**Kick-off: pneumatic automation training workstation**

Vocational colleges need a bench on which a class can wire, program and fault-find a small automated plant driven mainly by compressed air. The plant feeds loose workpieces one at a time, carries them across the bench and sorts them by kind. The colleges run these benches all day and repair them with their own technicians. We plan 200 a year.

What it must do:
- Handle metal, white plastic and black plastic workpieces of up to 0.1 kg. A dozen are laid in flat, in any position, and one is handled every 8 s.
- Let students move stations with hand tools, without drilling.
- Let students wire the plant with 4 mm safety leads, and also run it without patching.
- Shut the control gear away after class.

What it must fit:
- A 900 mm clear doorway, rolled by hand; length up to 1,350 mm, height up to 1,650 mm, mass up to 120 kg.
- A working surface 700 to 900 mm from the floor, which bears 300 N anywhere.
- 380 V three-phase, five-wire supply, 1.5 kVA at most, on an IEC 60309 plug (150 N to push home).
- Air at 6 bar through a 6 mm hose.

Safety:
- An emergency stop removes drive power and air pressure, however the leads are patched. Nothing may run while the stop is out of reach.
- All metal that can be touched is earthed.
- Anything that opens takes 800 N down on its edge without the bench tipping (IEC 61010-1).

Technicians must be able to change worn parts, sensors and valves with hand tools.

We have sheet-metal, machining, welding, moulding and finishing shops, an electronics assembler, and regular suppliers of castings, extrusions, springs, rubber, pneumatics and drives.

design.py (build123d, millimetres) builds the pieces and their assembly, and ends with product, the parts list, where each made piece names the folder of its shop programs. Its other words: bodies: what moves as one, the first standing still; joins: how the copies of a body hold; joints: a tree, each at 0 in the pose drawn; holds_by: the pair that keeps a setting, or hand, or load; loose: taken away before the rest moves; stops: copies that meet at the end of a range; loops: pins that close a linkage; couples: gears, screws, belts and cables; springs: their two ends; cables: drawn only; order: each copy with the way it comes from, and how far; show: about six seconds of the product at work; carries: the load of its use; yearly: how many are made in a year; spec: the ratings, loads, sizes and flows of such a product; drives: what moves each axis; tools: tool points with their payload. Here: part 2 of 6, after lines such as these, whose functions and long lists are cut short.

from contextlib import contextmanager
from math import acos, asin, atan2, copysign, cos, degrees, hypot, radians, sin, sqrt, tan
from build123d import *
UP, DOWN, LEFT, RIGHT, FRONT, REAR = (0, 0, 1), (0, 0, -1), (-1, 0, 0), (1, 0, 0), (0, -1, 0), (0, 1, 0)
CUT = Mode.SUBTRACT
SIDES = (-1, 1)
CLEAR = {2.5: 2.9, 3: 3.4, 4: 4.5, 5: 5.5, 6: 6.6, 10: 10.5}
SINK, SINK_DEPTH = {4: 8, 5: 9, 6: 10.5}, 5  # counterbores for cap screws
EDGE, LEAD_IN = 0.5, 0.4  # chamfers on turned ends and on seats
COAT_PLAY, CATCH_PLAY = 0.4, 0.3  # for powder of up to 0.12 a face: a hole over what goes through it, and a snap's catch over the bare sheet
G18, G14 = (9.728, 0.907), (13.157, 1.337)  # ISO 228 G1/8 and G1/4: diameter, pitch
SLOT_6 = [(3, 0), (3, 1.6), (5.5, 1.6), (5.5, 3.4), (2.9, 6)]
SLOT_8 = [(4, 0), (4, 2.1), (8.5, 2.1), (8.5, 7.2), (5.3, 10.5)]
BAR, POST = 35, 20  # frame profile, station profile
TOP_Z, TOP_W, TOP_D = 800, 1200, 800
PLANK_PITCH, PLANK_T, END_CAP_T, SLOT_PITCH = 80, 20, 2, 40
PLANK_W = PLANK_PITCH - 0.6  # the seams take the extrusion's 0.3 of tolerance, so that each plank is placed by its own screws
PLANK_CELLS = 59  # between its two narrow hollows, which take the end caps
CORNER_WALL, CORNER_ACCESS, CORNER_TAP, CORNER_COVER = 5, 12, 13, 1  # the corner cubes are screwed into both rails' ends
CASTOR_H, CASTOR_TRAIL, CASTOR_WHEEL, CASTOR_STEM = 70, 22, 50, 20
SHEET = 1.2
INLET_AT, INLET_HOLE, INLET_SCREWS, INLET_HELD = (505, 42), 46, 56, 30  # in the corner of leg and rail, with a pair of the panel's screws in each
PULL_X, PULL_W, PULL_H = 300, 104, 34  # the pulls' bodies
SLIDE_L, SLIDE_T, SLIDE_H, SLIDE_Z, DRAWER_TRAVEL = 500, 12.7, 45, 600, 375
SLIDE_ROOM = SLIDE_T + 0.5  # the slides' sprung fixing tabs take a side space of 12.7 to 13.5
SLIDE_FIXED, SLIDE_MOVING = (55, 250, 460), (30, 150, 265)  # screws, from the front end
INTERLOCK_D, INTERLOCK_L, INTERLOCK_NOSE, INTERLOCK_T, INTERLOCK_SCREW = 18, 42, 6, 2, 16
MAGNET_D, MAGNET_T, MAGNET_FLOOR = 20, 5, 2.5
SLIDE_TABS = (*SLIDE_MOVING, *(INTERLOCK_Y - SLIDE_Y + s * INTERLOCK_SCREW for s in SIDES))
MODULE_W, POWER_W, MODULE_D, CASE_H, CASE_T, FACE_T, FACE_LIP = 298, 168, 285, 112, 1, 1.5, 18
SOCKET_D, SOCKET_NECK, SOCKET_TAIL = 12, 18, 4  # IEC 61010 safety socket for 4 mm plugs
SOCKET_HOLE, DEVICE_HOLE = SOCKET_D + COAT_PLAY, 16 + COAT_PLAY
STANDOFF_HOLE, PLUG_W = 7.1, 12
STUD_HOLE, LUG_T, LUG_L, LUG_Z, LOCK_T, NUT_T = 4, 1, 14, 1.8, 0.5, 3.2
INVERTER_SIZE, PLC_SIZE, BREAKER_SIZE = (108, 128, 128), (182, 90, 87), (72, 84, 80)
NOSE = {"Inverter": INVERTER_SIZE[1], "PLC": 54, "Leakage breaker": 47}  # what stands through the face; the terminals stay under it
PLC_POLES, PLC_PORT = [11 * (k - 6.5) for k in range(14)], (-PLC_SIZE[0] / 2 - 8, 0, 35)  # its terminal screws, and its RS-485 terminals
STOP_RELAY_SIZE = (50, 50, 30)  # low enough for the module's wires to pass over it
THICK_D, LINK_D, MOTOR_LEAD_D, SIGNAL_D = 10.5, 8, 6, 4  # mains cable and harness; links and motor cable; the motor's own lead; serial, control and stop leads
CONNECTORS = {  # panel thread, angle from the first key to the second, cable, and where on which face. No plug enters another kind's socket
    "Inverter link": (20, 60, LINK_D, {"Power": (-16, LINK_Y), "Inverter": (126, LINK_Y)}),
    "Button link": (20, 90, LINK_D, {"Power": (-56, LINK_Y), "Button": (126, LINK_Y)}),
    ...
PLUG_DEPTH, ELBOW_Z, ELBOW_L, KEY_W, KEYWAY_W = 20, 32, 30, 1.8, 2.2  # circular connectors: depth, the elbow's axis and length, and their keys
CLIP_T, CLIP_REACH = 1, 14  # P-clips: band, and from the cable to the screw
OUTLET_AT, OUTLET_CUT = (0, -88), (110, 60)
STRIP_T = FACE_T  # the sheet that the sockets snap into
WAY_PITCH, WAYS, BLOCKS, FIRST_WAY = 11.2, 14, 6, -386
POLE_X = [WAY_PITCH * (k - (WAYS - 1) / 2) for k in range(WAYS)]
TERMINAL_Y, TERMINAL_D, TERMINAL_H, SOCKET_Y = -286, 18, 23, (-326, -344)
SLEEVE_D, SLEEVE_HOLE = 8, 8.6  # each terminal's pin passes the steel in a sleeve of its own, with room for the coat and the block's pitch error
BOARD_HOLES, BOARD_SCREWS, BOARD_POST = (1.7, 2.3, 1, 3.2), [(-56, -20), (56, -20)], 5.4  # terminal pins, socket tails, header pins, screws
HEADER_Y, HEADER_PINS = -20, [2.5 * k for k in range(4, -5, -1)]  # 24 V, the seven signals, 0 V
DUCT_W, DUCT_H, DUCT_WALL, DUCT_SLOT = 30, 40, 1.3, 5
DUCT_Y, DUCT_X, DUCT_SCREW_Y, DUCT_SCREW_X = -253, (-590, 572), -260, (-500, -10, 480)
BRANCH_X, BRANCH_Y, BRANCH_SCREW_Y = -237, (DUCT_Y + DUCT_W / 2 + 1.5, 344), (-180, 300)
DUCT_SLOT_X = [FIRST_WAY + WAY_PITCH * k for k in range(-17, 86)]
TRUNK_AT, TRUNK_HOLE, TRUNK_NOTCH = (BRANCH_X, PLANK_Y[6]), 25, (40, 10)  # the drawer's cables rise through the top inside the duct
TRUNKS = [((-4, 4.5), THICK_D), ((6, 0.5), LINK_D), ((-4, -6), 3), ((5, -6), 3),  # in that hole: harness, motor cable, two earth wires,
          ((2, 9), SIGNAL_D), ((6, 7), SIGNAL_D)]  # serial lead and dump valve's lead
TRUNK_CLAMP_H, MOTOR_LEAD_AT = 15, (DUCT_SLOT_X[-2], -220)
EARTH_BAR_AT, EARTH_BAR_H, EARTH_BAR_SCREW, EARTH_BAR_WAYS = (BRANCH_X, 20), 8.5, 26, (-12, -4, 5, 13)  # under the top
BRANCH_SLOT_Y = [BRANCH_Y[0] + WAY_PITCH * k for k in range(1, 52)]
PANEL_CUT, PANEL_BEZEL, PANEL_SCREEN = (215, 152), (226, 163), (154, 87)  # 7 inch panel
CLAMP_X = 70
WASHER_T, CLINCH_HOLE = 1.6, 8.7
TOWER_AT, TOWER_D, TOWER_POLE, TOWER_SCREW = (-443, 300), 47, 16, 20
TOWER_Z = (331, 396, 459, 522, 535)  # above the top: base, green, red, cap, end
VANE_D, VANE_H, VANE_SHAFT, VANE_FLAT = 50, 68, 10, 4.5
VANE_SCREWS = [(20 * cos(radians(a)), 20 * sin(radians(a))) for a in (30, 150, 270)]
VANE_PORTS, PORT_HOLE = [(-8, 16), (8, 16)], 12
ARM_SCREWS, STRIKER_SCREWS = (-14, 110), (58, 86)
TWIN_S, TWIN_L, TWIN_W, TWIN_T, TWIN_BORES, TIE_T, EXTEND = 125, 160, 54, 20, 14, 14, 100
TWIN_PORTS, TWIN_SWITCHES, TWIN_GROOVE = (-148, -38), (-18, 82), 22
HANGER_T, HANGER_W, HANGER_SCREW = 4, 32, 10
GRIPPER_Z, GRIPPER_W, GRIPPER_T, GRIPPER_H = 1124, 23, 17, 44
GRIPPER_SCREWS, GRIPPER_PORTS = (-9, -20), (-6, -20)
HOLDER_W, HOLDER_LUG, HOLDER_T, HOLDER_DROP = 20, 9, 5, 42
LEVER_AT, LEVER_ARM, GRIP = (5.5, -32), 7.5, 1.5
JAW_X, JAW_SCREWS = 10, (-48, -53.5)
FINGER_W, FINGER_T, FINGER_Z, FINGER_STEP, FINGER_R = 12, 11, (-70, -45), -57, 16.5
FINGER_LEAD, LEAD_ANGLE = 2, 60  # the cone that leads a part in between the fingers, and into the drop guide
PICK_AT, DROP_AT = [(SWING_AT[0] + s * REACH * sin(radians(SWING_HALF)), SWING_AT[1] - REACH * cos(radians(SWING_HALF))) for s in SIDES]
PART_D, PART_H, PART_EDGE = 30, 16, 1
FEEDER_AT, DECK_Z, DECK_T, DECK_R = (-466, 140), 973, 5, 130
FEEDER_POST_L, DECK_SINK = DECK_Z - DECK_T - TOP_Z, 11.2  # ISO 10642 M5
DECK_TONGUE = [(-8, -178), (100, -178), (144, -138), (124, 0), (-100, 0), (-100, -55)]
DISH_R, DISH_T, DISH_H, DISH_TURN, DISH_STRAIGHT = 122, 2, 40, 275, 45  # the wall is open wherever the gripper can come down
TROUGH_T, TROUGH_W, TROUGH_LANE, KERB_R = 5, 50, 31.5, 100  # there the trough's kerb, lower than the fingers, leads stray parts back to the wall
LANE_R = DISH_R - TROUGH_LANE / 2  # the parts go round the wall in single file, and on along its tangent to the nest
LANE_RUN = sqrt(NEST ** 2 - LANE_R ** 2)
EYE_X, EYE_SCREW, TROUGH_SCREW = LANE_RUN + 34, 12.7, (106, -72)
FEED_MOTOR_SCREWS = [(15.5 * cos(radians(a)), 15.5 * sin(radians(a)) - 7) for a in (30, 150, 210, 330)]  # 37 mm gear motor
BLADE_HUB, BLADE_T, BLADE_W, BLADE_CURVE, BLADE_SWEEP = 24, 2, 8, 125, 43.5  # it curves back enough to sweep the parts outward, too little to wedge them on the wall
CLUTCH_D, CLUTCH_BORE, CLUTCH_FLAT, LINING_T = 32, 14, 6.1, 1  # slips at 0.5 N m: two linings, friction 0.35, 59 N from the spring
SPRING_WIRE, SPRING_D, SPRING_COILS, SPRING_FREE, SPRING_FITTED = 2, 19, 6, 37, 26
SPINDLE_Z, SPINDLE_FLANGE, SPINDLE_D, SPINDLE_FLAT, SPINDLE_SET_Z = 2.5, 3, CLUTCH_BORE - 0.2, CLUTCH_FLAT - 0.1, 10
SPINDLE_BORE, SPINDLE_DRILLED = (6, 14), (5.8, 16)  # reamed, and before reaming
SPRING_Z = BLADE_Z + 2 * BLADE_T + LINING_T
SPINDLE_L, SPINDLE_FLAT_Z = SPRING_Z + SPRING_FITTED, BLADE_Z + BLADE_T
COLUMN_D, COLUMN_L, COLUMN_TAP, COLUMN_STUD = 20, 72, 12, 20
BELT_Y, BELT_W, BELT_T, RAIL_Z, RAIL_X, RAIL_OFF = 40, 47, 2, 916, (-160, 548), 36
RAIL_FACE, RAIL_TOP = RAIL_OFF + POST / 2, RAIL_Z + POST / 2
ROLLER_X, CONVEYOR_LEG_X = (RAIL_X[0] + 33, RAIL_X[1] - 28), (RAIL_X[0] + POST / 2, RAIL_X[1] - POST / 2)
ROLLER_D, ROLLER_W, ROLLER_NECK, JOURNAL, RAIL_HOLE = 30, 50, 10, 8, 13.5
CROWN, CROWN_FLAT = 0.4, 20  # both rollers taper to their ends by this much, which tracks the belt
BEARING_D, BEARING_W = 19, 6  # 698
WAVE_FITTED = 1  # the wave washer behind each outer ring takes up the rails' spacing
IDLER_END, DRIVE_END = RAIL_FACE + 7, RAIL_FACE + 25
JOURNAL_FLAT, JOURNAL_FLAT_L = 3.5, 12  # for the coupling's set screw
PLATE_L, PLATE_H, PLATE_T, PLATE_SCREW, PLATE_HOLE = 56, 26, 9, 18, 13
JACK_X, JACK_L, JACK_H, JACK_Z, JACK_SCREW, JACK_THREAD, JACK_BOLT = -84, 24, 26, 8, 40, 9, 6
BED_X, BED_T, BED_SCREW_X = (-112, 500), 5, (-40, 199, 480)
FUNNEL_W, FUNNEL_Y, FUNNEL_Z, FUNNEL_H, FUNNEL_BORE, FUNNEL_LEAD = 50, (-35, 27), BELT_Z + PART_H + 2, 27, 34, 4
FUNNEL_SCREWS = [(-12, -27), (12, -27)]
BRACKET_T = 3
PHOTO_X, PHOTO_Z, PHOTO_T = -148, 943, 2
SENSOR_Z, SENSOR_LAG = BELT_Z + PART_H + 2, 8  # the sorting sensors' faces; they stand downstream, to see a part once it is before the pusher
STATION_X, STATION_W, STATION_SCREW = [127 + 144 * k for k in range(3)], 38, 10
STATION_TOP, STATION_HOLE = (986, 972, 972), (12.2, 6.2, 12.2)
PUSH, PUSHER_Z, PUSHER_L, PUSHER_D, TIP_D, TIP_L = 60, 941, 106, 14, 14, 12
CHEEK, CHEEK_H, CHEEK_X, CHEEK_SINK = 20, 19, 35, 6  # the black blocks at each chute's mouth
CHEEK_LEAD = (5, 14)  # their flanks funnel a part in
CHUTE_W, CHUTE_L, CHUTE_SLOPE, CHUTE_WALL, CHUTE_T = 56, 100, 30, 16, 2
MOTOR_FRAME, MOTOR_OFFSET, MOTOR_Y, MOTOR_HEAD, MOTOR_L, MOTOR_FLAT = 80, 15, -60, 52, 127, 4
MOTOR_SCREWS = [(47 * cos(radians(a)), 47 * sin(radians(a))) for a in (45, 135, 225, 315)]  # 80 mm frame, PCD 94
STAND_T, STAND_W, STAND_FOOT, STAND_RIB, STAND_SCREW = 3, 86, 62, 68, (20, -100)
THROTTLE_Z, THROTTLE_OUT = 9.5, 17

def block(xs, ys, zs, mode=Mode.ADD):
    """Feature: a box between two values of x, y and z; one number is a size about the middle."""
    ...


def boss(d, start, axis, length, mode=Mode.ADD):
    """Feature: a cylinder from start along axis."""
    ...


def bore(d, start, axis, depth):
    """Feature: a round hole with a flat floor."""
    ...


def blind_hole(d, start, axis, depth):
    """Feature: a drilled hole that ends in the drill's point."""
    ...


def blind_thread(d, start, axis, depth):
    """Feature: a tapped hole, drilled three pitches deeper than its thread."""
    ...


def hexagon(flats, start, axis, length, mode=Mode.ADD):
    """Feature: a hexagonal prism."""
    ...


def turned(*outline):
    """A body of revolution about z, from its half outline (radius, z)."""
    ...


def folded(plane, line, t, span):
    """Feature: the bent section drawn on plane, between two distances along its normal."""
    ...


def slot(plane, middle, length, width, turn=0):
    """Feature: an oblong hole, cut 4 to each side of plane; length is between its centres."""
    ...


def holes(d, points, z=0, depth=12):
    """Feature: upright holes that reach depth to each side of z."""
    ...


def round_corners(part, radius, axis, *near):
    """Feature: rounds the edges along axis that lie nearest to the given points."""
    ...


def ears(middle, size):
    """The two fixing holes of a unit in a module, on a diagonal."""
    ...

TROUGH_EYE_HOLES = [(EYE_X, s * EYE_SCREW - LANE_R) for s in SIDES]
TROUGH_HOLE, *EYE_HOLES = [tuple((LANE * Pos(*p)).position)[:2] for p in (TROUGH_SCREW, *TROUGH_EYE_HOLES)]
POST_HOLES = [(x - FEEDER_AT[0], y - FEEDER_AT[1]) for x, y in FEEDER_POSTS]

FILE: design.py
def make_gripper_holder():
    face = GRIPPER_W / 2
    with BuildPart() as holder:
        with BuildSketch(Plane.XZ):
            Polygon((-8, 0), (face, 0), (face, -HOLDER_DROP), (face + HOLDER_T, -HOLDER_DROP), (face + HOLDER_T, HOLDER_LUG), (-8, HOLDER_LUG), align=None)
        extrude(amount=HOLDER_W / 2, both=True)
        holes(5, [(0, 0)])  # M5 rod thread
        for z in GRIPPER_SCREWS:
            bore(CLEAR[3], (face, 0, z), RIGHT, HOLDER_T)
    return holder.part


def make_finger():
    with BuildPart() as finger:
        block((JAW_X, JAW_X + FINGER_T), FINGER_W, FINGER_Z)
        bore(2 * FINGER_R, (0, 0, FINGER_STEP), DOWN, 20)  # the hollow centres the part
        with Locations((0, 0, FINGER_Z[0])):
            Cone(FINGER_R + FINGER_LEAD, FINGER_R, FINGER_LEAD / tan(radians(LEAD_ANGLE / 2)), align=(Align.CENTER, Align.CENTER, Align.MIN), mode=CUT)
        for z in JAW_SCREWS:
            bore(CLEAR[2.5], (JAW_X, 0, z), RIGHT, FINGER_T)
    return finger.part


# ---------------------------------------------------------------- feeder

def make_feeder_deck():
    with BuildPart() as deck:
        with BuildSketch() as outline:
            Polygon(*DECK_TONGUE, align=None)
            fillet(outline.vertices(), 20)
            Circle(DECK_R)
        extrude(amount=-DECK_T)
        holes(12.5, [(0, 0)])
        holes(CLEAR[3], FEED_MOTOR_SCREWS)
        holes(3, EYE_HOLES)  # M3
        holes(CLEAR[5], [TROUGH_HOLE])
        with Locations(*POST_HOLES):
            CounterSinkHole(CLEAR[5] / 2, DECK_SINK / 2, counter_sink_angle=90)
    return deck.part


def make_dish_wall():
    with BuildPart() as wall:
        with BuildSketch(Plane.XZ.rotated((0, 0, 270 - DISH_TURN))):
            with Locations((DISH_R, 0)):
                Rectangle(DISH_T, DISH_H, align=Align.MIN)
        revolve(axis=Axis.Z, revolution_arc=DISH_TURN)
        block((0, DISH_STRAIGHT), (-DISH_R - DISH_T, -DISH_R), (0, DISH_H))  # runs on unbroken as the outlet's guide
    return wall.part


def make_trough():
    lip, nest, end = DISH_STRAIGHT + 2, LANE_RUN - (TROUGH_LANE - PART_D) / 2, EYE_X + 10
    near, far = TROUGH_W / 2 - LANE_R, -TROUGH_W / 2 - LANE_R
    rim, kerb = [Vector(r, 0).rotate(Axis.Z, 269.5 - DISH_TURN) for r in (DECK_R, DISH_R - KERB_R)]  # it ends just short of the wall
    with BuildPart() as trough:
        with BuildSketch() as outline:
            Polygon((lip, -LANE_R), (lip, far), (end, far), (end, near), rim, kerb, (nest, near), (nest, -LANE_R), align=None)
            with Locations((nest - 40, -LANE_R)):
                SlotCenterToCenter(80, TROUGH_LANE, mode=CUT)  # its round end is the pick-up nest
            with Locations(kerb):
                Circle(KERB_R, mode=CUT)
            fillet([outline.vertices().sort_by_distance((*p, 0))[0] for p in ((lip, -DISH_R), (lip, far), (end, far))], 4)
        extrude(amount=TROUGH_T)
        holes(CLEAR[3], TROUGH_EYE_HOLES)
        with Locations((*TROUGH_SCREW, TROUGH_T)):
            CounterSinkHole(CLEAR[5] / 2, DECK_SINK / 2, counter_sink_angle=90)
    return trough.part


def make_feeder_spindle():
    with BuildPart() as spindle:
        boss(CLUTCH_D, (0, 0, 0), UP, SPINDLE_FLANGE)
        boss(SPINDLE_D, (0, 0, 0), UP, SPINDLE_L)
        chamfer(spindle.edges().filter_by(GeomType.CIRCLE).filter_by(lambda e: e.radius > SPINDLE_D or e.arc_center.Z > SPRING_Z), EDGE)
        blind_hole(SPINDLE_DRILLED[0], (0, 0, 0), UP, SPINDLE_DRILLED[1])
        bore(SPINDLE_BORE[0], (0, 0, 0), UP, SPINDLE_BORE[1])  # H7
        blind_thread(5, (0, 0, SPINDLE_L), DOWN, COLUMN_TAP)
        block(SPINDLE_D, (SPINDLE_FLAT, SPINDLE_D), (SPINDLE_FLAT_Z, SPINDLE_L), CUT)  # drives the clutch plate
        bore(4, (0, 0, SPINDLE_SET_Z), FRONT, SPINDLE_D)  # M4 set screw, on the motor shaft's flat
    return spindle.part


def make_feeder_blade():
    with BuildPart() as blade:
        with BuildSketch():
            Circle(BLADE_HUB)
            SlotArc(Edge.make_circle(BLADE_CURVE, Plane((BLADE_HUB, -BLADE_CURVE, 0)), 90 - BLADE_SWEEP, 93), BLADE_W)
            Circle(CLUTCH_BORE / 2, mode=CUT)
        extrude(amount=BLADE_T)
    return blade.part


def make_clutch_plate():
    with BuildPart() as plate:
        boss(CLUTCH_D, (0, 0, 0), UP, BLADE_T)
        holes(CLUTCH_BORE, [(0, 0)])
        block(CLUTCH_BORE, (CLUTCH_FLAT, CLUTCH_BORE / 2 + 1), (0, BLADE_T))
    return plate.part


def make_clutch_spring():
    return make_ring(SPRING_D - 2 * SPRING_WIRE, SPRING_D, SPRING_FITTED)


def make_feeder_column():
    with BuildPart() as column:
        boss(COLUMN_D, (0, 0, 0), UP, COLUMN_L)
        chamfer(column.edges().filter_by(GeomType.CIRCLE), EDGE)
        for z, way in ((0, UP), (COLUMN_L, DOWN)):
            blind_thread(5, (0, 0, z), way, COLUMN_TAP)
    return column.part


def make_workpiece():
    with BuildPart() as part:
        boss(PART_D, (0, 0, 0), UP, PART_H)
        chamfer(part.edges().filter_by(GeomType.CIRCLE), PART_EDGE)
    return part.part


# ---------------------------------------------------------------- conveyor

def roller_half(end):
    """Radius and distance from the roller's middle, from the journal's end inward."""
    r, rim, body, shoulder = JOURNAL / 2, (ROLLER_D - CROWN) / 2, ROLLER_W / 2, RAIL_FACE
    return [(r - EDGE, end), (r, end - EDGE), (r, shoulder), (ROLLER_NECK / 2, shoulder), (ROLLER_NECK / 2, body), (rim - EDGE, body), (rim, body - EDGE), (ROLLER_D / 2, CROWN_FLAT / 2)]


def roller(front_end):
    with BuildPart() as piece:
        with BuildSketch(Plane.XZ):
            Polygon((0, front_end), *roller_half(front_end), *[(r, -z) for r, z in roller_half(IDLER_END)[::-1]], (0, -IDLER_END), align=None)
        revolve(axis=Axis.Z)
    return piece.part


def make_drive_roller():
    with BuildPart() as piece:
        add(roller(DRIVE_END))
        block(JOURNAL, (JOURNAL_FLAT, JOURNAL), (DRIVE_END - JOURNAL_FLAT_L, DRIVE_END), CUT)
    return piece.part


def make_idler_roller():
    return roller(IDLER_END)


def make_bearing_plate():
    with BuildPart() as plate:
        block(PLATE_L, PLATE_H, (-PLATE_T, 0))
        fillet(plate.edges().filter_by(Axis.Z), 2)
        bore(BEARING_D, (0, 0, 0), DOWN, BEARING_W + WAVE_FITTED)  # H7 seat of a 698, in which its outer ring can slide
        chamfer(plate.faces().sort_by(Axis.Z)[-1].inner_wires()[0].edges(), LEAD_IN)
        holes(PLATE_HOLE, [(0, 0)])
        holes(CLEAR[5], [(s * PLATE_SCREW, 0) for s in SIDES])
    return plate.part


def make_tension_block():
    with BuildPart() as piece:
        block(JACK_L, JACK_H, PLATE_T)
        fillet(piece.edges().filter_by(Axis.Z), 1.5)
        holes(CLEAR[5], [(s * JACK_BOLT, 0) for s in SIDES])
        bore(4, (-JACK_L, JACK_Z, 0), RIGHT, 2 * JACK_L)  # M4 jack screw; the bearing plate's own screws lock the setting
        blind_hole(CLEAR[4], (JACK_L / 2, JACK_Z, 0), LEFT, JACK_L - JACK_THREAD)
    return piece.part


def make_belt_bed():
    with BuildPart() as bed:
        block(BED_X, 2 * RAIL_FACE, (0, BED_T))
        fillet(bed.edges().filter_by(Axis.Z), 3)
        holes(CLEAR[5], [(x, -RAIL_OFF) for x in BED_SCREW_X] + [(x + s * CHEEK_X, RAIL_OFF) for x in STATION_X for s in SIDES])
    return bed.part


def make_drop_guide():
    with BuildPart() as guide:
        block(FUNNEL_W, FUNNEL_Y, (0, FUNNEL_H))
        fillet(guide.edges().filter_by(Axis.Z), 4)
        with Locations((0, 0, FUNNEL_H)):
            CounterSinkHole(FUNNEL_BORE / 2, FUNNEL_BORE / 2 + FUNNEL_LEAD, counter_sink_angle=LEAD_ANGLE)  # wider than a part's diagonal
        with Locations(*[(x, y, FUNNEL_H) for x, y in FUNNEL_SCREWS]):
            CounterBoreHole(CLEAR[4] / 2, SINK[4] / 2, SINK_DEPTH)
    return guide.part


def make_drop_guide_bracket():
    face, top, stem = -RAIL_FACE - PLATE_T - BRACKET_T, FUNNEL_Z - RAIL_Z, JACK_X - DROP_AT[0]
    with BuildPart() as bracket:
        folded(Plane.YZ, [(-20, top), (face, top), (face, top - 18)], BRACKET_T, 42)
        left, right, sheet = stem - JACK_L / 2 - 1, stem + JACK_L / 2 + 1, (face, face + BRACKET_T)
        block((left, 21), sheet, (0, top - 10))
        block((left, right), sheet, POST)
        block((left, stem), sheet, (-32, 0))  # the tongue that hangs below the rail
        round_corners(bracket, 3, Axis.Y, *[(x, face, z) for x, z in ((left, -32), (stem, -32), (right, -POST / 2), (right, POST / 2), (left, top - 18), (-21, top - 18))])
        for s in SIDES:
            bore(CLEAR[5], (stem + s * JACK_BOLT, face, 0), REAR, BRACKET_T)
        holes(CLEAR[4], FUNNEL_SCREWS, top)
    return bracket.part


def make_photo_sensor_bracket():
    heel, axis, ear = -16, PHOTO_Z - RAIL_TOP, CONVEYOR_LEG_X[0] - PHOTO_X
    with BuildPart() as bracket:
        folded(Plane.XZ, [(heel, 0), (0, 0), (0, axis + 14)], PHOTO_T, 30)
        block((heel, -3 * PHOTO_T), 2 * RAIL_FACE, (0, PHOTO_T))
        for s in SIDES:
            block((heel, ear + 8), (s * (RAIL_FACE - POST), s * RAIL_FACE), (0, PHOTO_T))
        round_corners(bracket, 6, Axis.X, *[(0, s * 15, axis + 14) for s in SIDES])
        bore(18.3, (0, 0, axis), LEFT, PHOTO_T)  # M18 x 1 sensor
        holes(CLEAR[5], [(ear, s * RAIL_OFF) for s in SIDES])
    return bracket.part


def station_bracket(k):
    face, top = -RAIL_FACE - BRACKET_T, STATION_TOP[k] - RAIL_Z
    with BuildPart() as bracket:
        folded(Plane.YZ, [(14, top), (face, top), (face, -POST / 2)], BRACKET_T, STATION_W)
        round_corners(bracket, 3, Axis.Z, *[(s * STATION_W / 2, 14, top) for s in SIDES])
        holes(STATION_HOLE[k], [(SENSOR_LAG, 0)], top)
        bore(8.2, (0, face, PUSHER_Z - RAIL_Z), REAR, BRACKET_T)  # M8 x 1 nose
        for s in SIDES:
            bore(CLEAR[5], (s * STATION_SCREW, face, 0), REAR, BRACKET_T)
    return bracket.part


def make_inductive_bracket():
    return station_bracket(0)


def make_fibre_bracket():
    return station_bracket(1)


def make_capacitive_bracket():
    return station_bracket(2)


def make_pusher_tip():
    with BuildPart() as tip:
        boss(TIP_D, (0, 0, 0), UP, TIP_L)
        chamfer(tip.edges().filter_by(GeomType.CIRCLE), EDGE)
        bore(4, (0, 0, 0), UP, TIP_L)  # M4
    return tip.part


def make_chute_cheek():
    half = [(CHEEK / 2 - CHEEK_LEAD[0], -CHEEK / 2), (CHEEK / 2, CHEEK_LEAD[1] - CHEEK / 2), (CHEEK / 2, CHEEK / 2)]
    with BuildPart() as cheek:
        with BuildSketch():
            Polygon(*half, *[(-x, y) for x, y in half[::-1]], align=None)
        extrude(amount=CHEEK_H)
        fillet(cheek.edges().filter_by(Axis.Z), 2)
        with Locations((0, 0, CHEEK_H)):
            CounterBoreHole(CLEAR[5] / 2, SINK[5] / 2, CHEEK_SINK)
    return cheek.part


CHUTE_BROW = POST / 2 + 3
CHUTE_SLIDE = Pos(0, CHUTE_BROW) * Rot(-CHUTE_SLOPE, 0, 0)  # the underside of the slope, y running down it


def make_chute():
    def down(y, z):
        return tuple((CHUTE_SLIDE * Pos(0, y, z)).position)[1:]

    half = CHUTE_W / 2
    with BuildPart() as chute:
        folded(Plane.YZ, [(-POST / 2, 0), down(0, 0), down(CHUTE_L, 0), down(CHUTE_L, CHUTE_WALL)], CHUTE_T, CHUTE_W - 6 * CHUTE_T)
        block(2 * CHEEK_X + CHEEK, POST, (0, CHUTE_T))
        folded(Plane(CHUTE_SLIDE * Plane.XZ.location), [(-half, CHUTE_WALL), (-half, 0), (half, 0), (half, CHUTE_WALL)], CHUTE_T, (3 * CHUTE_T - CHUTE_L, -8))
        holes(CLEAR[5], [(s * CHEEK_X, 0) for s in SIDES])
    return chute.part


def make_motor_stand():
    t, half, axis = STAND_T, STAND_W / 2, RAIL_Z - TOP_Z
    with BuildPart() as stand:
        folded(Plane.YZ, [(t - STAND_FOOT, 0), (t, 0), (t, STAND_RIB + 8)], t, STAND_W - 6 * t)
        folded(Plane.XY, [(half, t - STAND_FOOT), (half, t), (-half, t), (-half, t - STAND_FOOT)], t, (3 * t, STAND_RIB))
        block(STAND_W, (0, t), (STAND_RIB + 5, axis + MOTOR_FRAME / 2 + 2))
        with BuildSketch(Plane.YZ):
            Polygon((t - STAND_FOOT, 18), (-15, STAND_RIB), (t - STAND_FOOT, STAND_RIB), align=None)
        extrude(amount=STAND_W, both=True, mode=CUT)  # the ribs slope
        round_corners(stand, 5, Axis.Y, *[(s * half, 0, axis + MOTOR_FRAME / 2) for s in SIDES])
        bore(36, (MOTOR_OFFSET, 0, axis), REAR, t)
        for x, z in MOTOR_SCREWS:
            bore(CLEAR[5], (x, 0, axis + z), REAR, t)
        for s in SIDES:
            slot(Plane.XY, (s * STAND_SCREW[0], STAND_SCREW[1] - MOTOR_Y), 8, CLEAR[5], 90)
    return stand.part


# ---------------------------------------------------------------- standard parts

def make_screw(standard, d, length):
    head, high, key = {"ISO4762": {2.5: (4.5, 2.5, 2), 3: (5.5, 3, 2.5), 4: (7, 4, 3), 5: (8.5, 5, 4), 6: (10, 6, 5)},
                       "ISO7380": {3: (5.7, 1.65, 2), 4: (7.6, 2.2, 2.5), 5: (9.5, 2.75, 3), 6: (10.5, 3.3, 4)},
                       "ISO10642": {5: (11.2, 0, 3)}, "ISO4026": {4: (4, 0, 2), 5: (5, 0, 2.5)}}[standard][d]
    r, h = d / 2, head / 2
    crown = {"ISO4762": [(r, 0), (h, 0), (h, 0.9 * high), (h - 0.1 * high, high)],
             "ISO7380": [(r, 0), (h, 0), (h, 0.15 * high), (0.85 * h, 0.5 * high), (0.5 * h, high)],
             "ISO10642": [(r, r - h), (h, 0)], "ISO4026": [(r, 0)]}[standard]
    with BuildPart() as screw:
        add(turned((0, -length), (r - 0.4, -length), (r, 0.4 - length), *crown, (0, high)))
        hexagon(key, (0, 0, high), DOWN, 0.45 * d, CUT)
    return screw.part


def make_tapping_screw():
    with BuildPart() as screw:
        add(turned((0, -6.5), (0.3, -6.5), (1.45, -4.2), (1.45, 0), (2.75, 0), (2.75, 1.3), (1.8, 2.4), (0, 2.4)))
        block(0.6, 2.8, (1, 3), CUT)
        block(2.8, 0.6, (1, 3), CUT)
    return screw.part


def make_nut(d, flats, high):
    with BuildPart() as nut:
        hexagon(flats, (0, 0, 0), UP, high)
        bore(d, (0, 0, 0), UP, high)
    return nut.part


def make_lock_nut(d, flats, high, top):
    with BuildPart() as nut:
        add(make_nut(d, flats, high))
        with Locations((0, 0, high)):
            add(make_ring(d, 0.9 * flats, top - high))  # the nylon insert's collar
    return nut.part


def make_ring(inside, outside, high):
    return turned((inside / 2, 0), (outside / 2, 0), (outside / 2, high), (inside / 2, high))


def make_toothed_nut():  # its captive washer is drawn as one with it
    with BuildPart() as nut:
        add(make_ring(4.3, 8, LOCK_T))
        with Locations((0, 0, LOCK_T)):
            add(make_nut(4, 7, NUT_T))
    return nut.part


def make_clinch_nut():
    return turned((3, -0.9), (CLINCH_HOLE / 2, -0.9), (CLINCH_HOLE / 2, 0), (5.5, 0), (5.5, 4), (3, 4))


def make_board_standoff():
    return turned((0, 0), (BOARD_POST / 2, 0), (BOARD_POST / 2, -SOCKET_NECK), (1.5, -SOCKET_NECK), (1.5, 9 - SOCKET_NECK), (0, 9 - SOCKET_NECK))


def make_stud(length):
    return turned((0, 0), (STUD_HOLE / 2, 0), (STUD_HOLE / 2, length - 0.5), (1.5, length), (0, length))


def make_earth_lug(d):
    with BuildPart() as lug:
        boss(2 * d, (0, 0, 0), UP, LUG_T)
        block((0, LUG_L - 4), 4, (0, LUG_T))
        boss(2 * LUG_Z - 0.2, (LUG_L, 0, LUG_Z), LEFT, 6)
        bore(1.5, (LUG_L, 0, LUG_Z), LEFT, 6)
        holes(d + 0.3, [(0, 0)])
    return lug.part


def make_hammer_nut(thread, long, wide, thick, bevel, rib):
    with BuildPart() as nut:
        with BuildSketch(Plane.YZ):
            Polygon((-long / 2, 0), (-long / 2, bevel - thick), (bevel - long / 2, -thick), (long / 2 - bevel, -thick), (long / 2, bevel - thick), (long / 2, 0), align=None)
        extrude(amount=wide / 2, both=True)
        with BuildSketch() as plan:
            Rectangle(wide, long)
            fillet([v for v in plan.vertices() if v.X * v.Y > 0], wide * 0.45)  # two corners are round, so that it can turn one way
        extrude(amount=-thick, mode=Mode.INTERSECT)
        with BuildSketch() as neck:
            Rectangle(wide, wide)
            fillet([v for v in neck.vertices() if v.X * v.Y > 0], wide * 0.45)
        extrude(amount=rib)
        holes(thread, [(0, 0)])
    return nut.part


# ---------------------------------------------------------------- bought: bench

def make_corner_cap():
    with BuildPart() as cap:
        block(*[(CORNER_COVER - BAR / 2, BAR / 2)] * 2, BAR)
        chamfer(cap.edges(), 0.8)
        for way in (RIGHT, REAR):  # each screw goes in from the opposite face
            bore(CLEAR[6], (0, 0, 0), way, BAR)
            bore(CORNER_ACCESS, Vector(way) * (-BAR / 2), way, BAR - CORNER_WALL)
        lug, wide = (BAR / 2, BAR / 2 + 3), 2 * SLOT_8[0][0] - 0.2
        for s in SIDES:  # lugs in the rails' upper and lower slots keep them from turning
            block(lug, wide, (s * 12, s * 16.5))
            block(wide, lug, (s * 12, s * 16.5))
    return cap.part


def make_corner_cover():
    r, low = CORNER_ACCESS / 2 + 0.02, -CORNER_COVER - 5  # its ribs are 0.3 oversize; drawn as they lie pressed in
    with BuildPart() as cover:
        block(*[BAR - 2 * CORNER_COVER] * 2, (-CORNER_COVER, 0))
        add(turned((r - 1.5, 0), (r, 0), (r, low + 1), (r - 0.5, low), (r - 1.5, low)))
    return cover.part


def make_plank_cap():
    with BuildPart() as cap:
        block(PLANK_W, PLANK_T, (0, END_CAP_T))
        with Locations((0, 0, -6)), GridLocations(PLANK_CELLS, 1, 2, 1):
            Box(3.6, 15, 12)
        for s in SIDES:  # tongues in the plank's edge slots
            block((s * (PLANK_W / 2 - 1.6), s * (PLANK_W / 2 - 0.1)), 2 * SLOT_6[0][0] - 0.4, (-12, 0))
        for z in (-3, -6, -9):  # barbed fins, 0.3 oversize; drawn as they lie pressed in
            with BuildSketch(Plane.XY.offset(z)):
                with GridLocations(PLANK_CELLS, 1, 2, 1):
                    RectangleRounded(4.84, 16.44, 1)
            extrude(amount=-1)
    return cap.part


def make_slot_strip(length):
    half = [(3.2, 0), (3.2, -3.4), (3.9, -3.4), (4.35, -2.15), (3.95, -2.15), (3.95, 0), (5.25, 0), (5.25, 0.6)]
    with BuildPart() as strip:
        with BuildSketch():
            Polygon(*half, *[(-x, y) for x, y in half[::-1]], align=None)
        extrude(amount=length / 2, both=True)
    return strip.part


def make_castor_head():
    return turned((0, -8.4), (8.5, -8.4), (8.5, -6.4), (6, -6.4), (6, -4), (18, -4), (18, -1.5), (16.5, 0), (5, 0), (5, CASTOR_STEM - 1), (4, CASTOR_STEM), (0, CASTOR_STEM))


def make_castor_fork():
    axle, top = CASTOR_WHEEL / 2 - CASTOR_H, -4.2
    with BuildPart() as fork:
        boss(36, (0, 0, top), DOWN, 2)
        for s in SIDES:
            with BuildSketch(Plane.XZ.offset(12 * s)):
                Polygon((-12, top), (CASTOR_TRAIL - 7, axle - 3), (CASTOR_TRAIL + 7.5, axle), (12, top), align=None)
                with Locations((CASTOR_TRAIL, axle)):
                    Circle(8)
            extrude(amount=1, both=True)
        with BuildSketch(Plane.XZ):  # the brake pedal, released
            Polygon((14, -16), (30, -17), (44, -24), (59, -24), (59, -21), (45, -21), (31, -14), (14, -13), align=None)
        extrude(amount=11, both=True)
        boss(6, (CASTOR_TRAIL, -15, axle), REAR, 30)
        holes(12.2, [(0, 0)], depth=7)
    return fork.part


def make_castor_wheel():
    r = CASTOR_WHEEL / 2
    half = [(3.1, 10.8), (7, 10.8), (7, 4.5), (18, 4.5), (18, 9), (r - 3, 9), (r - 0.8, 7.5), (r, 4.5)]
    return turned(*[(x, -z) for x, z in half], *half[::-1])


def make_slide_outer():
    with BuildPart() as rail:
        block((0, 10), (0, SLIDE_L + 1.2), SLIDE_H)
        fillet(rail.edges().filter_by(Axis.Y), 1)
        block((1.2, 8.8), (20, SLIDE_L), SLIDE_H - 2.4, CUT)  # the ball tracks end at a stop each way
        block((1.2, 11), (0, SLIDE_L), 26.2, CUT)
        for y in SLIDE_FIXED:
            bore(CLEAR[4], (0, y, 0), RIGHT, 2)
    return rail.part


def make_slide_inner():
    with BuildPart() as rail:
        block((4, SLIDE_T), (0, SLIDE_L), 26)
        block((3, SLIDE_T - 1.2), (0, SLIDE_L), 23.6, CUT)
        for s in SIDES:
            block((1.3, 8.7), (20 + DRAWER_TRAVEL, SLIDE_L), (s * 12.5, s * (SLIDE_H / 2 - 1.3)))  # caged balls, drawn as bars
        for y in SLIDE_FIXED:
            bore(9, (0, y, 0), RIGHT, SLIDE_T)
        for y in SLIDE_TABS:  # sprung tabs, drawn as pads where they meet the tray
            boss(7, (SLIDE_ROOM, y, 0), LEFT, 4)
            bore(4, (SLIDE_ROOM, y, 0), LEFT, 4)
    return rail.part


def make_interlock_switch():
    r = INTERLOCK_D / 2
    return turned((0, 0), (r - EDGE, 0), (r, EDGE), (r, INTERLOCK_L - 6), (3, INTERLOCK_L - 4), (3, INTERLOCK_L), (0, INTERLOCK_L))


def make_interlock_magnet():
    return turned((CLEAR[4] / 2, 0), (MAGNET_D / 2, 0), (MAGNET_D / 2, MAGNET_T), (SINK[4] / 2, MAGNET_T), (SINK[4] / 2, MAGNET_FLOOR), (CLEAR[4] / 2, MAGNET_FLOOR))

def barbs(long, hole, sheet):
    """Feature: two catches that spring out behind a powder-coated sheet."""
    catch = -sheet - CATCH_PLAY
    for s in SIDES:
        line = [(s * (hole / 2 - 0.7), catch), (s * (hole / 2 + 0.45), catch), (s * (hole / 2 - 0.7), catch - 5)]
        extrude(Face(Wire.make_polygon([(0, y, z) for y, z in line])), long / 2, both=True)


def make_drawer_pull():
    with BuildPart() as pull:
        block(PULL_W + 10, PULL_H + 10, (0, 2))
        fillet(pull.edges().filter_by(Axis.Z), 3)
        chamfer(pull.faces().sort_by(Axis.Z)[-1].edges(), 1.2)
        block(PULL_W, PULL_H, (-14, 0))
        block(PULL_W - 4, PULL_H - 3, (-12.5, 0), CUT)
        block(PULL_W - 6, (1.5 - PULL_H / 2, 5), (0, 2), CUT)  # the lip above it is what the fingers pull
        bore(4, (0, 13, 2), DOWN, 0.6)  # dimple
        barbs(30, PULL_H + COAT_PLAY, SHEET)
    return pull.part


def make_mains_inlet():
    with BuildPart() as inlet:
        block(70, 70, (0, 3))
        fillet(inlet.edges().filter_by(Axis.Z), 6)
        boss(58, (0, 0, 0), UP, 38)
        bore(53, (0, 0, 5), UP, 38)
        boss(INLET_HOLE - 1, (0, 0, 0), DOWN, 28)  # the shroud over its terminals
        boss(18, (0, 0, 0), DOWN, 44)  # cord grip
        bore(THICK_D + 0.2, (0, 0, -44), UP, 16)
        with Locations((0, 0, 18)), PolarLocations(13, 5):
            Cylinder(2.5, 28)
        holes(CLEAR[4], [(u * INLET_SCREWS / 2, v * INLET_SCREWS / 2) for u in SIDES for v in SIDES])
    return inlet.part


def make_cable_clip(d):
    """A P-clip about its screw; the cable lies along y."""
    axis = (-CLIP_REACH, -6, d / 2 + CLIP_T)
    with BuildPart() as clip:
        block((-CLIP_REACH, 6), 12, (0, 2 * CLIP_T))
        boss(d + 2 * CLIP_T - 0.1, axis, REAR, 12)
        bore(d, axis, REAR, 12)
        holes(5.3, [(0, 0)])
    return clip.part


def make_trunk_clamp():  # its halves and their inserts are drawn as one
    with BuildPart() as clamp:
        block(36, SLOT_PITCH + 14, (-TRUNK_CLAMP_H, 0))
        fillet(clamp.edges().filter_by(Axis.Z), 5)
        for point, d in TRUNKS:
            holes(d, [point], depth=TRUNK_CLAMP_H)
        holes(CLEAR[5], [(0, s * SLOT_PITCH / 2) for s in SIDES], depth=TRUNK_CLAMP_H)
    return clamp.part


def make_cable_bush():  # its ribs are 0.3 oversize; drawn as they lie pressed in
    r = TRUNK_HOLE / 2 + 0.02
    return turned((r - 1, -PLANK_T), (r - 0.4, -PLANK_T), (r, 0.4 - PLANK_T), (r, 0), (r - 0.3, 0), (r - 0.3, DUCT_WALL), (r - 1, DUCT_WALL - 0.5))


def make_earth_bar():
    with BuildPart() as bar:
        block(2 * EARTH_BAR_SCREW + 12, 10, (0, EARTH_BAR_H))
        for x in EARTH_BAR_WAYS:
            bore(3.4, (x, -5, EARTH_BAR_H / 2), REAR, 10)
            boss(6, (x, 0, EARTH_BAR_H), UP, 3)  # clamp screw
            block((x - 0.5, x + 0.5), 6, (EARTH_BAR_H + 2, EARTH_BAR_H + 3), CUT)
        holes(CLEAR[5], [(s * EARTH_BAR_SCREW, 0) for s in SIDES])
    return bar.part


def cased(size):
    """Feature: a unit's case with its two fixing ears."""
    block(size[0], size[1], (0, size[2]))
    for x, y in ears((0, 0), size):
        block((x - 7, x + 7), (0, y + (6 if y > 0 else -6)), (0, 2))
    holes(CLEAR[4], ears((0, 0), size), depth=2)


def make_inverter():
    w, d, h = INVERTER_SIZE
    with BuildPart() as unit:
        cased(INVERTER_SIZE)
        with Locations(*[(8 * k, 0, 20) for k in range(-4, 5)]):
            Box(5, d, 30, mode=CUT)  # heat sink
        block((-w / 2 + 8, 10), (28, 52), (h - 1, h), CUT)  # display
        boss(24, (30, 38, h), UP, 6)
        with Locations(*[(16 * k - 14, 12, h) for k in range(-2, 2)]):
            Box(11, 8, 3)
        block(w, (-6, -5), (h - 1, h), CUT)  # seam of the terminal cover
    return unit.part


def make_plc():
    w, d, h = PLC_SIZE
    shoulder = (d - NOSE["PLC"]) / 2
    with BuildPart() as unit:
        cased(PLC_SIZE)
        for s in SIDES:
            for edge, deep in ((shoulder, 28), (shoulder / 2, 36)):  # two tiers of terminal screws
                block(w, (s * (d / 2 - edge), s * d / 2), (h - deep, h), CUT)
                with Locations(*[(x, s * (d / 2 - edge + 4.5), h - deep) for x in PLC_POLES]):
                    Cylinder(3, 4)
        block((-w / 2 + 10, -30), 36, (h - 1, h), CUT)  # programming port's lid
        block((PLC_PORT[0], -w / 2), 16, (PLC_PORT[2] - 5, PLC_PORT[2] + 5))
    return unit.part


def make_supply(size):
    with BuildPart() as unit:
        cased(size)
        with Locations((-8, 0, size[2])), GridLocations(10, 1, int(size[0] / 14), 1):
            Box(4, size[1] - 24, 2, mode=CUT)
        block((size[0] / 2 - 16, size[0] / 2), size[1] - 16, (16, size[2]), CUT)
        with Locations((size[0] / 2 - 8, 0, 17)), GridLocations(1, 9.5, 1, 7):
            Cylinder(3, 4)
    return unit.part


def make_switchgear(size, nose, poles=4):
    w, d, h = size
    with BuildPart() as unit:
        cased(size)
        for s in SIDES:
            block(w, (s * nose / 2, s * d / 2), (h - 12, h), CUT)
            with Locations((0, s * d * 0.39, h - 12)), GridLocations(w / poles, 1, poles, 1):
                Cylinder(3, 8, mode=CUT)
        block(w - 10, 8, (h, h + 9))
    return unit.part


def make_stop_relay():
    w, d, h = STOP_RELAY_SIZE
    with BuildPart() as unit:
        cased(STOP_RELAY_SIZE)
        for s in SIDES:
            block(w, (s * (d / 2 - 10), s * d / 2), (h - 8, h), CUT)
            with Locations((0, s * (d / 2 - 5), h - 8)), GridLocations(10, 1, 4, 1):
                Cylinder(2.5, 4)
    return unit.part


def make_socket():
    r, tip = SOCKET_D / 2, -SOCKET_NECK - SOCKET_TAIL
    with BuildPart() as socket:
        add(turned((0, tip), (1, tip), (1, -SOCKET_NECK), (r, -SOCKET_NECK), (r, 0), (7.25, 0), (7.25, 2.5), (4.3, 2.5), (4.3, -12), (3.2, -12), (3.2, 2), (2, 2), (2, -16), (0, -16)))
        barbs(3, SOCKET_HOLE, FACE_T)
    return socket.part


def make_panel_device(kind):
    """The 16 mm devices of the modules; terminals at the lower end."""
    top = {"lamp": [(8.5, 4), (8.5, 8), (5, 11), (0, 11.5)], "button": [(10, 7), (8, 7), (8, 10), (0, 10)], "buzzer": [(10, 8), (2, 8), (2, 6), (0, 6)],
           "fuse": [(7, 4), (7, 14), (0, 14)], "selector": [(10, 7), (0, 7)], "knob": [(9, 4), (8, 19), (0, 19)]}[kind]
    with BuildPart() as device:
        add(turned((0, -34), (7, -34), (7, -16), (8, -16), (8, 0), (10, 0), (10, 4), *top))
        if kind == "selector":
            block(5, 19, (7, 19))
    return device.part


def make_stop_body():
    return turned((0, -47), (10, -47), (10, -14), (11, -14), (11, 0), (14.75, 0), (14.75, 11), (8.1, 11), (8.1, 3), (0, 3))  # the M22 x 1.5 nut passes over its body


def make_stop_head():
    return turned((0, 8), (8, 8), (8, 20), (20, 20), (20, 32), (15, 37), (0, 39))


def make_gland():
    with BuildPart() as gland:
        add(turned((0, -9), (10, -9), (10, 0), (12, 0), (12, 21), (9, 27), (0, 27)))
        hexagon(25, (0, 0, 0), UP, 6)
        holes(THICK_D + 0.2, [(0, 0)], depth=27)
    return gland.part


def coding_keys(code, wide, reach, zs, mode=Mode.ADD):
    """Feature: a circular connector's two keys, or their ways; the first points along y."""
    with Locations(*[Pos(0, 0, zs[0]) * Rot(0, 0, turn) for turn in (0, code)]):
        Box(wide, reach, zs[1] - zs[0], align=(Align.CENTER, Align.MIN, Align.MIN), mode=mode)


def make_panel_socket(use):  # its contacts are left out
    d, code, _, _ = CONNECTORS[use]
    r = d / 2
    with BuildPart() as socket:
        add(turned((0, -PLUG_DEPTH), (r - 2, -PLUG_DEPTH), (r - 2, -10), (r, -10), (r, 0), (r + 2.5, 0), (r + 2.5, 3), (r - 1, 3), (r - 1, 13), (r - 2.5, 13), (r - 3, 12.5), (r - 3, 4), (0, 4)))
        coding_keys(code, KEYWAY_W, r - 2, (4, 13), CUT)
    return socket.part


def make_elbow_plug(use):  # its coupling ring is drawn as one with it
    d, code, cable_d, _ = CONNECTORS[use]
    r = d / 2
    with BuildPart() as plug:
        add(turned((0, 5), (r - 3.2, 5), (r - 3.2, 13), (r - 1, 13), (r - 1, 4), (r + 1, 4), (r + 1, 18), (r - 1, 19), (r - 1, ELBOW_Z + 8), (r - 2, ELBOW_Z + 9), (0, ELBOW_Z + 9)))
        coding_keys(code, KEY_W, r - 2.2, (5, 13))
        boss(cable_d + 5, (0, 0, ELBOW_Z), REAR, ELBOW_L)
        bore(cable_d + 0.2, (0, ELBOW_L, ELBOW_Z), FRONT, 10)
    return plug.part


def make_outlet():
    w, d = OUTLET_CUT
    with BuildPart() as outlet:
        block(w + 12, d + 14, (0, 20))
        chamfer(outlet.faces().sort_by(Axis.Z)[-1].edges(), 2)
        block(w - COAT_PLAY, d - COAT_PLAY, (-20, 0))
        block(w - 4, d - 3.4, (-20, -8), CUT)
        barbs(30, d, FACE_T)
        with Locations(*[(28 * s + x, y, 20) for s in SIDES for x, y in ((0, 9), (-7, -5), (7, -5))]):
            Box(2.2, 8, 24, mode=CUT)
    return outlet.part


def make_terminal_block():
    half, reach = TERMINAL_D / 2, SOCKET_NECK + SOCKET_TAIL
    with BuildPart() as pole:
        with BuildSketch(Plane.YZ):
            Polygon((-half, 0), (half, 0), (half, TERMINAL_H - 2), (half - 2, TERMINAL_H), (-1, TERMINAL_H), (-half + 2, 13), (-half, 8), align=None)
        extrude(amount=WAY_PITCH / 2 - 1.2, both=True)
        bore(5, (0, 3, TERMINAL_H), DOWN, 6)  # clamp screw
        bore(4.8, (0, half, 4), FRONT, 7)  # wire entry
        block(4, (-half, 2 - half), (0, 8), CUT)
        block(1, 1, (-reach, 0))
        boss(SLEEVE_D, (0, 0, 0), DOWN, SOCKET_NECK)  # locates the block and insulates the pin
        barbs(3, SLEEVE_HOLE, STRIP_T)
    with BuildPart() as terminals:
        block(WAYS * WAY_PITCH - 0.1, (3 - half, 1), (0, 12))
        block(WAYS * WAY_PITCH - 0.1, (0, half - 1), (8, 12))
        with Locations(*[(x, 0) for x in POLE_X]):
            add(pole.part)
    return terminals.part


def make_board_header():
    with BuildPart() as header:
        block((-9, 2), 25, (-6, 0))
        block((-9, -2), 23, (-5.3, -0.7), CUT)
        block((-9, -3), (5, 7), (-6, -5), CUT)  # keyway
        with Locations(*[(0, y, 1.7) for y in HEADER_PINS]):
            Box(0.64, 0.64, 3.4)
    return header.part


def make_board_plug():
    with BuildPart() as plug:
        block((-12, -2), 22.8, (-5.2, -0.8))
        block((-12, -3.2), (5.2, 6.8), (-6, -5))  # key
    return plug.part


def duct(span, slots, screws):
    """A slotted wiring duct along x."""
    half = [(DUCT_W / 2, 0), (DUCT_W / 2, DUCT_H - 4), (DUCT_W / 2 - 1.5, DUCT_H - 3), (DUCT_W / 2 - 1.5, DUCT_H - 1.5), (DUCT_W / 2 - 1, DUCT_H - 1.5), (DUCT_W / 2 - 1, DUCT_H),
            (DUCT_W / 2 - 2.6, DUCT_H), (DUCT_W / 2 - 2.6, DUCT_H - 3.4), (DUCT_W / 2 - DUCT_WALL, DUCT_H - 4.4), (DUCT_W / 2 - DUCT_WALL, DUCT_WALL)]
    with BuildPart() as piece:
        with BuildSketch(Plane.YZ.offset(span[0])):
            Polygon(*half, *[(-y, z) for y, z in half[::-1]], align=None)
        extrude(amount=span[1] - span[0])
        with Locations(*[(x, 0, 22.75) for x in slots]):
            Box(DUCT_SLOT, 2 * DUCT_W, 25.5, mode=CUT)
        holes(CLEAR[5], screws, depth=2)
    return piece.part


def make_main_duct():
    with BuildPart() as piece:
        add(duct(DUCT_X, DUCT_SLOT_X, [(x, DUCT_SCREW_Y - DUCT_Y) for x in DUCT_SCREW_X]))
        openings = [(BRANCH_X, 1, DUCT_W, DUCT_H - 4.5), (BRANCH_X, -1, TRUNK_NOTCH[0], TRUNK_NOTCH[1] + 1), (MOTOR_LEAD_AT[0], 1, MOTOR_LEAD_D + 2, TRUNK_NOTCH[1] + 1)]
        for x, side, wide, high in openings:  # the wall is broken out for the branch, the harness and the motor's lead
            block((x - wide / 2, x + wide / 2), (0, side * DUCT_W), (DUCT_WALL, high), CUT)
    return piece.part


def make_branch_duct():
    with BuildPart() as piece:
        add(duct(BRANCH_Y, BRANCH_SLOT_Y, [(y, 0) for y in BRANCH_SCREW_Y]))
        holes(TRUNK_HOLE, [(TRUNK_AT[1], 0)], depth=2)
    return piece.part


def make_duct_lid(length):
    half = [(DUCT_W / 2 - 0.95, 0), (DUCT_W / 2 - 0.95, -1.55), (DUCT_W / 2 - 1.4, -1.55), (DUCT_W / 2 - 0.9, -2.9), (DUCT_W / 2, -2.9), (DUCT_W / 2, 1.3)]
    with BuildPart() as lid:
        with BuildSketch(Plane.YZ):
            Polygon(*half, *[(-y, z) for y, z in half[::-1]], align=None)
        extrude(amount=length / 2, both=True)
    return lid.part


def make_touch_panel():
    w, h = PANEL_CUT
    with BuildPart() as panel:
        block(*PANEL_BEZEL, (0, 6))
        fillet(panel.edges().filter_by(Axis.Z), 7)
        chamfer(panel.faces().sort_by(Axis.Z)[-1].edges(), 2.5)
        block(196, 146, (5, 6), CUT)
        block(w - 1, h - 1, (-32, 0))
        with Locations(*[(u * CLAMP_X, v * h / 2, -14) for u in SIDES for v in SIDES]):
            Box(10, 9, 6, mode=CUT)  # the clamps hook in here
        with Locations(*[(9 * k, 40, -32) for k in range(-7, 8)]):
            Box(3, 36, 3, mode=CUT)
        block((-30, -14), (-52, -42), (-40, -32))  # 24 V plug
        block((10, 41), (-54, -41), (-38, -32))  # serial port
    return panel.part


def make_touch_foil():
    with BuildPart() as foil:
        block(196, 146, (5, 5.8))
        block(*PANEL_SCREEN, (4, 7), CUT)
    return foil.part


def make_touch_screen():
    with BuildPart() as screen:
        block(*PANEL_SCREEN, (5, 5.4))
    return screen.part


def make_panel_clamp():
    with BuildPart() as clamp:
        block(10, (-4, 11), 6)
        holes(4, [(0, 6)])
    return clamp.part


def make_tower_pole():
    with BuildPart() as pole:
        block(2 * TOWER_SCREW + 16, 34, (0, 5))
        fillet(pole.edges().filter_by(Axis.Z), 8)
        add(turned((0, 5), (13, 5), (11, 30), (TOWER_POLE / 2, 30), (TOWER_POLE / 2, TOWER_Z[0]), (0, TOWER_Z[0])))
        bore(TOWER_POLE - 3, (0, 0, 8), UP, TOWER_Z[0])
        bore(7, (0, 0, 14), REAR, 20)
        holes(CLEAR[5], [(s * TOWER_SCREW, 0) for s in SIDES])
    return pole.part


def make_tower_base():
    r, high, neck = TOWER_D / 2, TOWER_Z[1] - TOWER_Z[0] - 2, TOWER_POLE / 2
    return turned((6, 0), (neck, 0), (neck, -13), (neck + 2, -13), (neck + 5, 0), (r - 4, 0), (r, 5), (r, high), (r - 2, high), (r - 2, 6), (6, 3))


def make_tower_lens():
    r, high = TOWER_D / 2 - 0.5, TOWER_Z[2] - TOWER_Z[1] - 4
    return turned((3, 0), (r, 0), (r, high), (r - 2, high), (r - 2, 2), (9, 2), (9, 30), (3, 30))  # with its lamp


def make_tower_cap():
    r, high = TOWER_D / 2, TOWER_Z[4] - TOWER_Z[3] + 2
    return turned((r - 2, 0), (r, 0), (r, high - 2), (r - 2, high), (0, high), (0, high - 2), (r - 2, high - 3))


def make_lead_plug():
    with BuildPart() as plug:
        block((0, 30), PLUG_W, (0, PLUG_W))
        fillet(plug.edges().filter_by(Axis.X), 3)
        boss(8, (30, 0, PLUG_W / 2), RIGHT, 18)
        bore(6, (48, 0, PLUG_W / 2), LEFT, 18)
        boss(4, (30, 0, PLUG_W / 2), RIGHT, 17)
    return plug.part


# ---------------------------------------------------------------- bought: pneumatics

def make_throttle():
    with BuildPart() as valve:
        add(turned((0, -3.5), (2.5, -3.5), (2.5, 0), (3.9, 0), (3.9, 4), (4.75, 4), (4.75, 15), (1.5, 15), (1.5, 19), (3, 19), (3, 23), (0, 23)))
        hexagon(8, (0, 0, 0), UP, 3.5)
        boss(8.6, (0, 0, THROTTLE_Z), RIGHT, THROTTLE_OUT)
        bore(4.2, (THROTTLE_OUT, 0, THROTTLE_Z), LEFT, 12)
        bore(2, (THROTTLE_OUT, 0, THROTTLE_Z), LEFT, THROTTLE_OUT)
        bore(2, (0, 0, -3.5), UP, THROTTLE_Z + 5)
    return valve.part


def make_fitting(thread, deep, body, long, tube):
    with BuildPart() as fitting:
        add(turned((0, -deep), (thread / 2, -deep), (thread / 2, 0), (body / 2 - 0.3, 0), (body / 2 - 0.3, long - 3), (tube / 2 + 1, long - 3), (tube / 2 + 1, long - 1), (tube / 2 + 2, long - 1), (tube / 2 + 2, long), (0, long)))
        hexagon(body, (0, 0, 0), UP, 6)
        bore(tube + 0.2, (0, 0, long), DOWN, 12)
        bore(tube - 1.5, (0, 0, -deep), UP, long)
    return fitting.part


def make_silencer():
    return turned((3, -6), (G18[0] / 2, -6), (G18[0] / 2, 0), (6.5, 0), (6.5, 4), (5.5, 4), (4, 16), (0, 16), (0, 14), (3, 14))


def make_round_cylinder(d, piston, length, nose, nose_l, rod, flats=None):
    """The nose's shoulder lies on z = 0, the rod points to +z and the ports face +y."""
    r, tube = d / 2, piston / 2 + 0.8
    with BuildPart() as body:
        add(turned((0, -length), (r, -length), (r, 12 - length), (tube, 13 - length), (tube, -13), (r, -12), (r, 0), (nose / 2, 0), (nose / 2, nose_l), (0, nose_l)))
        bore(piston, (0, 0, -12), DOWN, length - 24)
        if flats:
            hexagon(flats + 0.1, (0, 0, -12), UP, 30, CUT)
        else:
            bore(rod + 0.1, (0, 0, -12), UP, 30)
        for z, way in ((-6, DOWN), (6 - length, UP)):
            bore(5, (0, r, z), FRONT, 4)
            bore(1.2, (0, r - 3.5, z), way, 7)
    return body.part


def make_piston_rod(piston, length, stroke, rod, plain, thread, end, flats=None):
    low, high = 12 - length, -12 - stroke
    with BuildPart() as piece:
        boss(piston - 0.1, (0, 0, low), UP, high - low)
        with Locations((0, 0, low + 4), (0, 0, high - 4)):
            Torus(piston / 2, 1, mode=CUT)  # seal grooves
        if flats:
            hexagon(flats, (0, 0, high), UP, plain - high)
        else:
            boss(rod, (0, 0, high), UP, plain - high)
        boss(thread, (0, 0, plain), UP, end - plain)
    return piece.part


def make_band_switch(piston):
    tube = piston / 2 + 0.8
    with BuildPart() as switch:
        boss(2 * tube + 1.4, (0, 0, -2.5), UP, 5)
        block((tube + 0.2, tube + 6), 6, 22)
        bore(2 * tube, (0, 0, -12), UP, 24)
    return switch.part


def make_groove_switch():
    with BuildPart() as switch:
        block(22, 4, (0, 4))
    return switch.part


def make_vane_case():
    with BuildPart() as case:
        boss(VANE_D, (0, 0, 0), UP, VANE_H)
        chamfer(case.edges().filter_by(GeomType.CIRCLE), 1)
        add(turned((VANE_D / 2 - 0.4, 34), (VANE_D, 34), (VANE_D, 35), (VANE_D / 2 - 0.4, 35)), mode=CUT)  # the split line
        bore(36, (0, 0, 20), UP, 28)
        block(5, (VANE_SHAFT / 2 + 0.1, 20), (20, 48))  # the divider between the ports
        bore(VANE_SHAFT + 0.1, (0, 0, 4), UP, VANE_H)
        for z in (11, 56):
            bore(22.1, (0, 0, z), UP, 6.1)
        for point in VANE_SCREWS:
            bore(4, (*point, 0), UP, 9)
        for x, y in VANE_PORTS:
            bore(5, (x, y, 0), UP, 5)
            bore(2, (x * 0.9, y * 0.9, 0), UP, 21)
    return case.part


def make_vane_rotor():
    """Shaft, vane and both ball bearings; the vane lies along +x, the flat faces +y."""
    with BuildPart() as rotor:
        boss(VANE_SHAFT, (0, 0, 5), UP, VANE_H + 11)
        boss(14, (0, 0, VANE_H + 0.2), UP, 2.8)
        for z in (11.05, 56.05):
            boss(22, (0, 0, z), UP, 6)
        block((0, 17.8), 3, (20.1, 47.9))
        block(VANE_SHAFT, (VANE_FLAT, VANE_SHAFT), (VANE_H + 5, VANE_H + 20), CUT)
    return rotor.part


def make_twin_block():
    with BuildPart() as body:
        block((-TWIN_L, 0), TWIN_W, TWIN_T)
        chamfer(body.edges().filter_by(Axis.X), 1)
        for s in SIDES:
            bore(15, (-150, s * TWIN_BORES, 0), RIGHT, EXTEND + 14)
            bore(8.1, (0, s * TWIN_BORES, 0), LEFT, 40)
        block(3 * TWIN_L, 3, (TWIN_T / 2 - 1.5, TWIN_T), CUT)
        for s in TWIN_SWITCHES:
            block((s - TWIN_S - 11, s - TWIN_S + 11), (TWIN_GROOVE - 2, TWIN_GROOVE + 2), (TWIN_T / 2 - 2, TWIN_T), CUT)
        for x in TWIN_PORTS:
            bore(5, (x, -TWIN_GROOVE, TWIN_T / 2), DOWN, 4.5)
            bore(1.5, (x, -TWIN_GROOVE, TWIN_T / 2), DOWN, TWIN_T / 2)
            bore(2, (x, -TWIN_W / 2 + 3, 0), REAR, 36)  # joins both bores
        with Locations(*[(s - TWIN_S, 0, TWIN_T / 2) for s in ARM_SCREWS]):
            CounterBoreHole(CLEAR[4] / 2, SINK[4] / 2, 4)
    return body.part


def make_twin_rods():
    with BuildPart() as rods:
        block((2, TIE_T), TWIN_W - 2, TWIN_T - 2)
        for s in SIDES:
            boss(8, (2, s * TWIN_BORES, 0), LEFT, 140)
            boss(14.9, (-150, s * TWIN_BORES, 0), RIGHT, 14)
            bore(4, (TIE_T, s * HANGER_SCREW, 0), LEFT, 9)
    return rods.part


def make_gripper_body():
    with BuildPart() as body:
        block(GRIPPER_W, GRIPPER_T, (-GRIPPER_H, 0))
        chamfer(body.edges().filter_by(Axis.Z), 0.8)
        bore(10, (0, 0, -3), DOWN, 20)
        bore(4.1, (0, 0, -23), DOWN, 4)
        block(18, 7.6, (-37.5, -26), CUT)
        block(GRIPPER_W, 10.1, (-42.55, -36.95), CUT)  # the jaws' guide
        block(GRIPPER_W, 5.1, (-GRIPPER_H, -42), CUT)
        for s in SIDES:
            boss(2, (s * LEVER_AT[0], -4, LEVER_AT[1]), REAR, 8)
        for z in GRIPPER_SCREWS:
            bore(3, (GRIPPER_W / 2, 0, z), LEFT, 5.5)
        for z in GRIPPER_PORTS:
            bore(5, (0, -GRIPPER_T / 2, z), REAR, 5)
    return body.part


def make_gripper_piston():
    with BuildPart() as piston:
        boss(9.9, (0, 0, -10), DOWN, 7)
        boss(4, (0, 0, -17), DOWN, 9.5)
        block(3.2, 2.4, (LEVER_AT[1] - 2, -26))
        boss(2, (0, -3.7, LEVER_AT[1]), REAR, 7.4)
    return piston.part


def make_gripper_lever():
    """About its pivot: the fork takes the piston's pin, the round tip drives a jaw."""
    with BuildPart() as lever:
        with BuildSketch(Plane.XZ.offset(-1.3)):
            Circle(2)
            with Locations((-3.4, 0)):
                Rectangle(6.8, 3.6)
            with Locations((0, -LEVER_ARM / 2)):
                Rectangle(1.4, LEVER_ARM)
            with Locations((0, -LEVER_ARM)):
                Circle(1.5)
            Circle(1.03, mode=CUT)
            with Locations((-LEVER_AT[0] - 1, 0)):
                SlotCenterToCenter(3, 2.06, mode=CUT)
        extrude(amount=-2.4)
    return lever.part
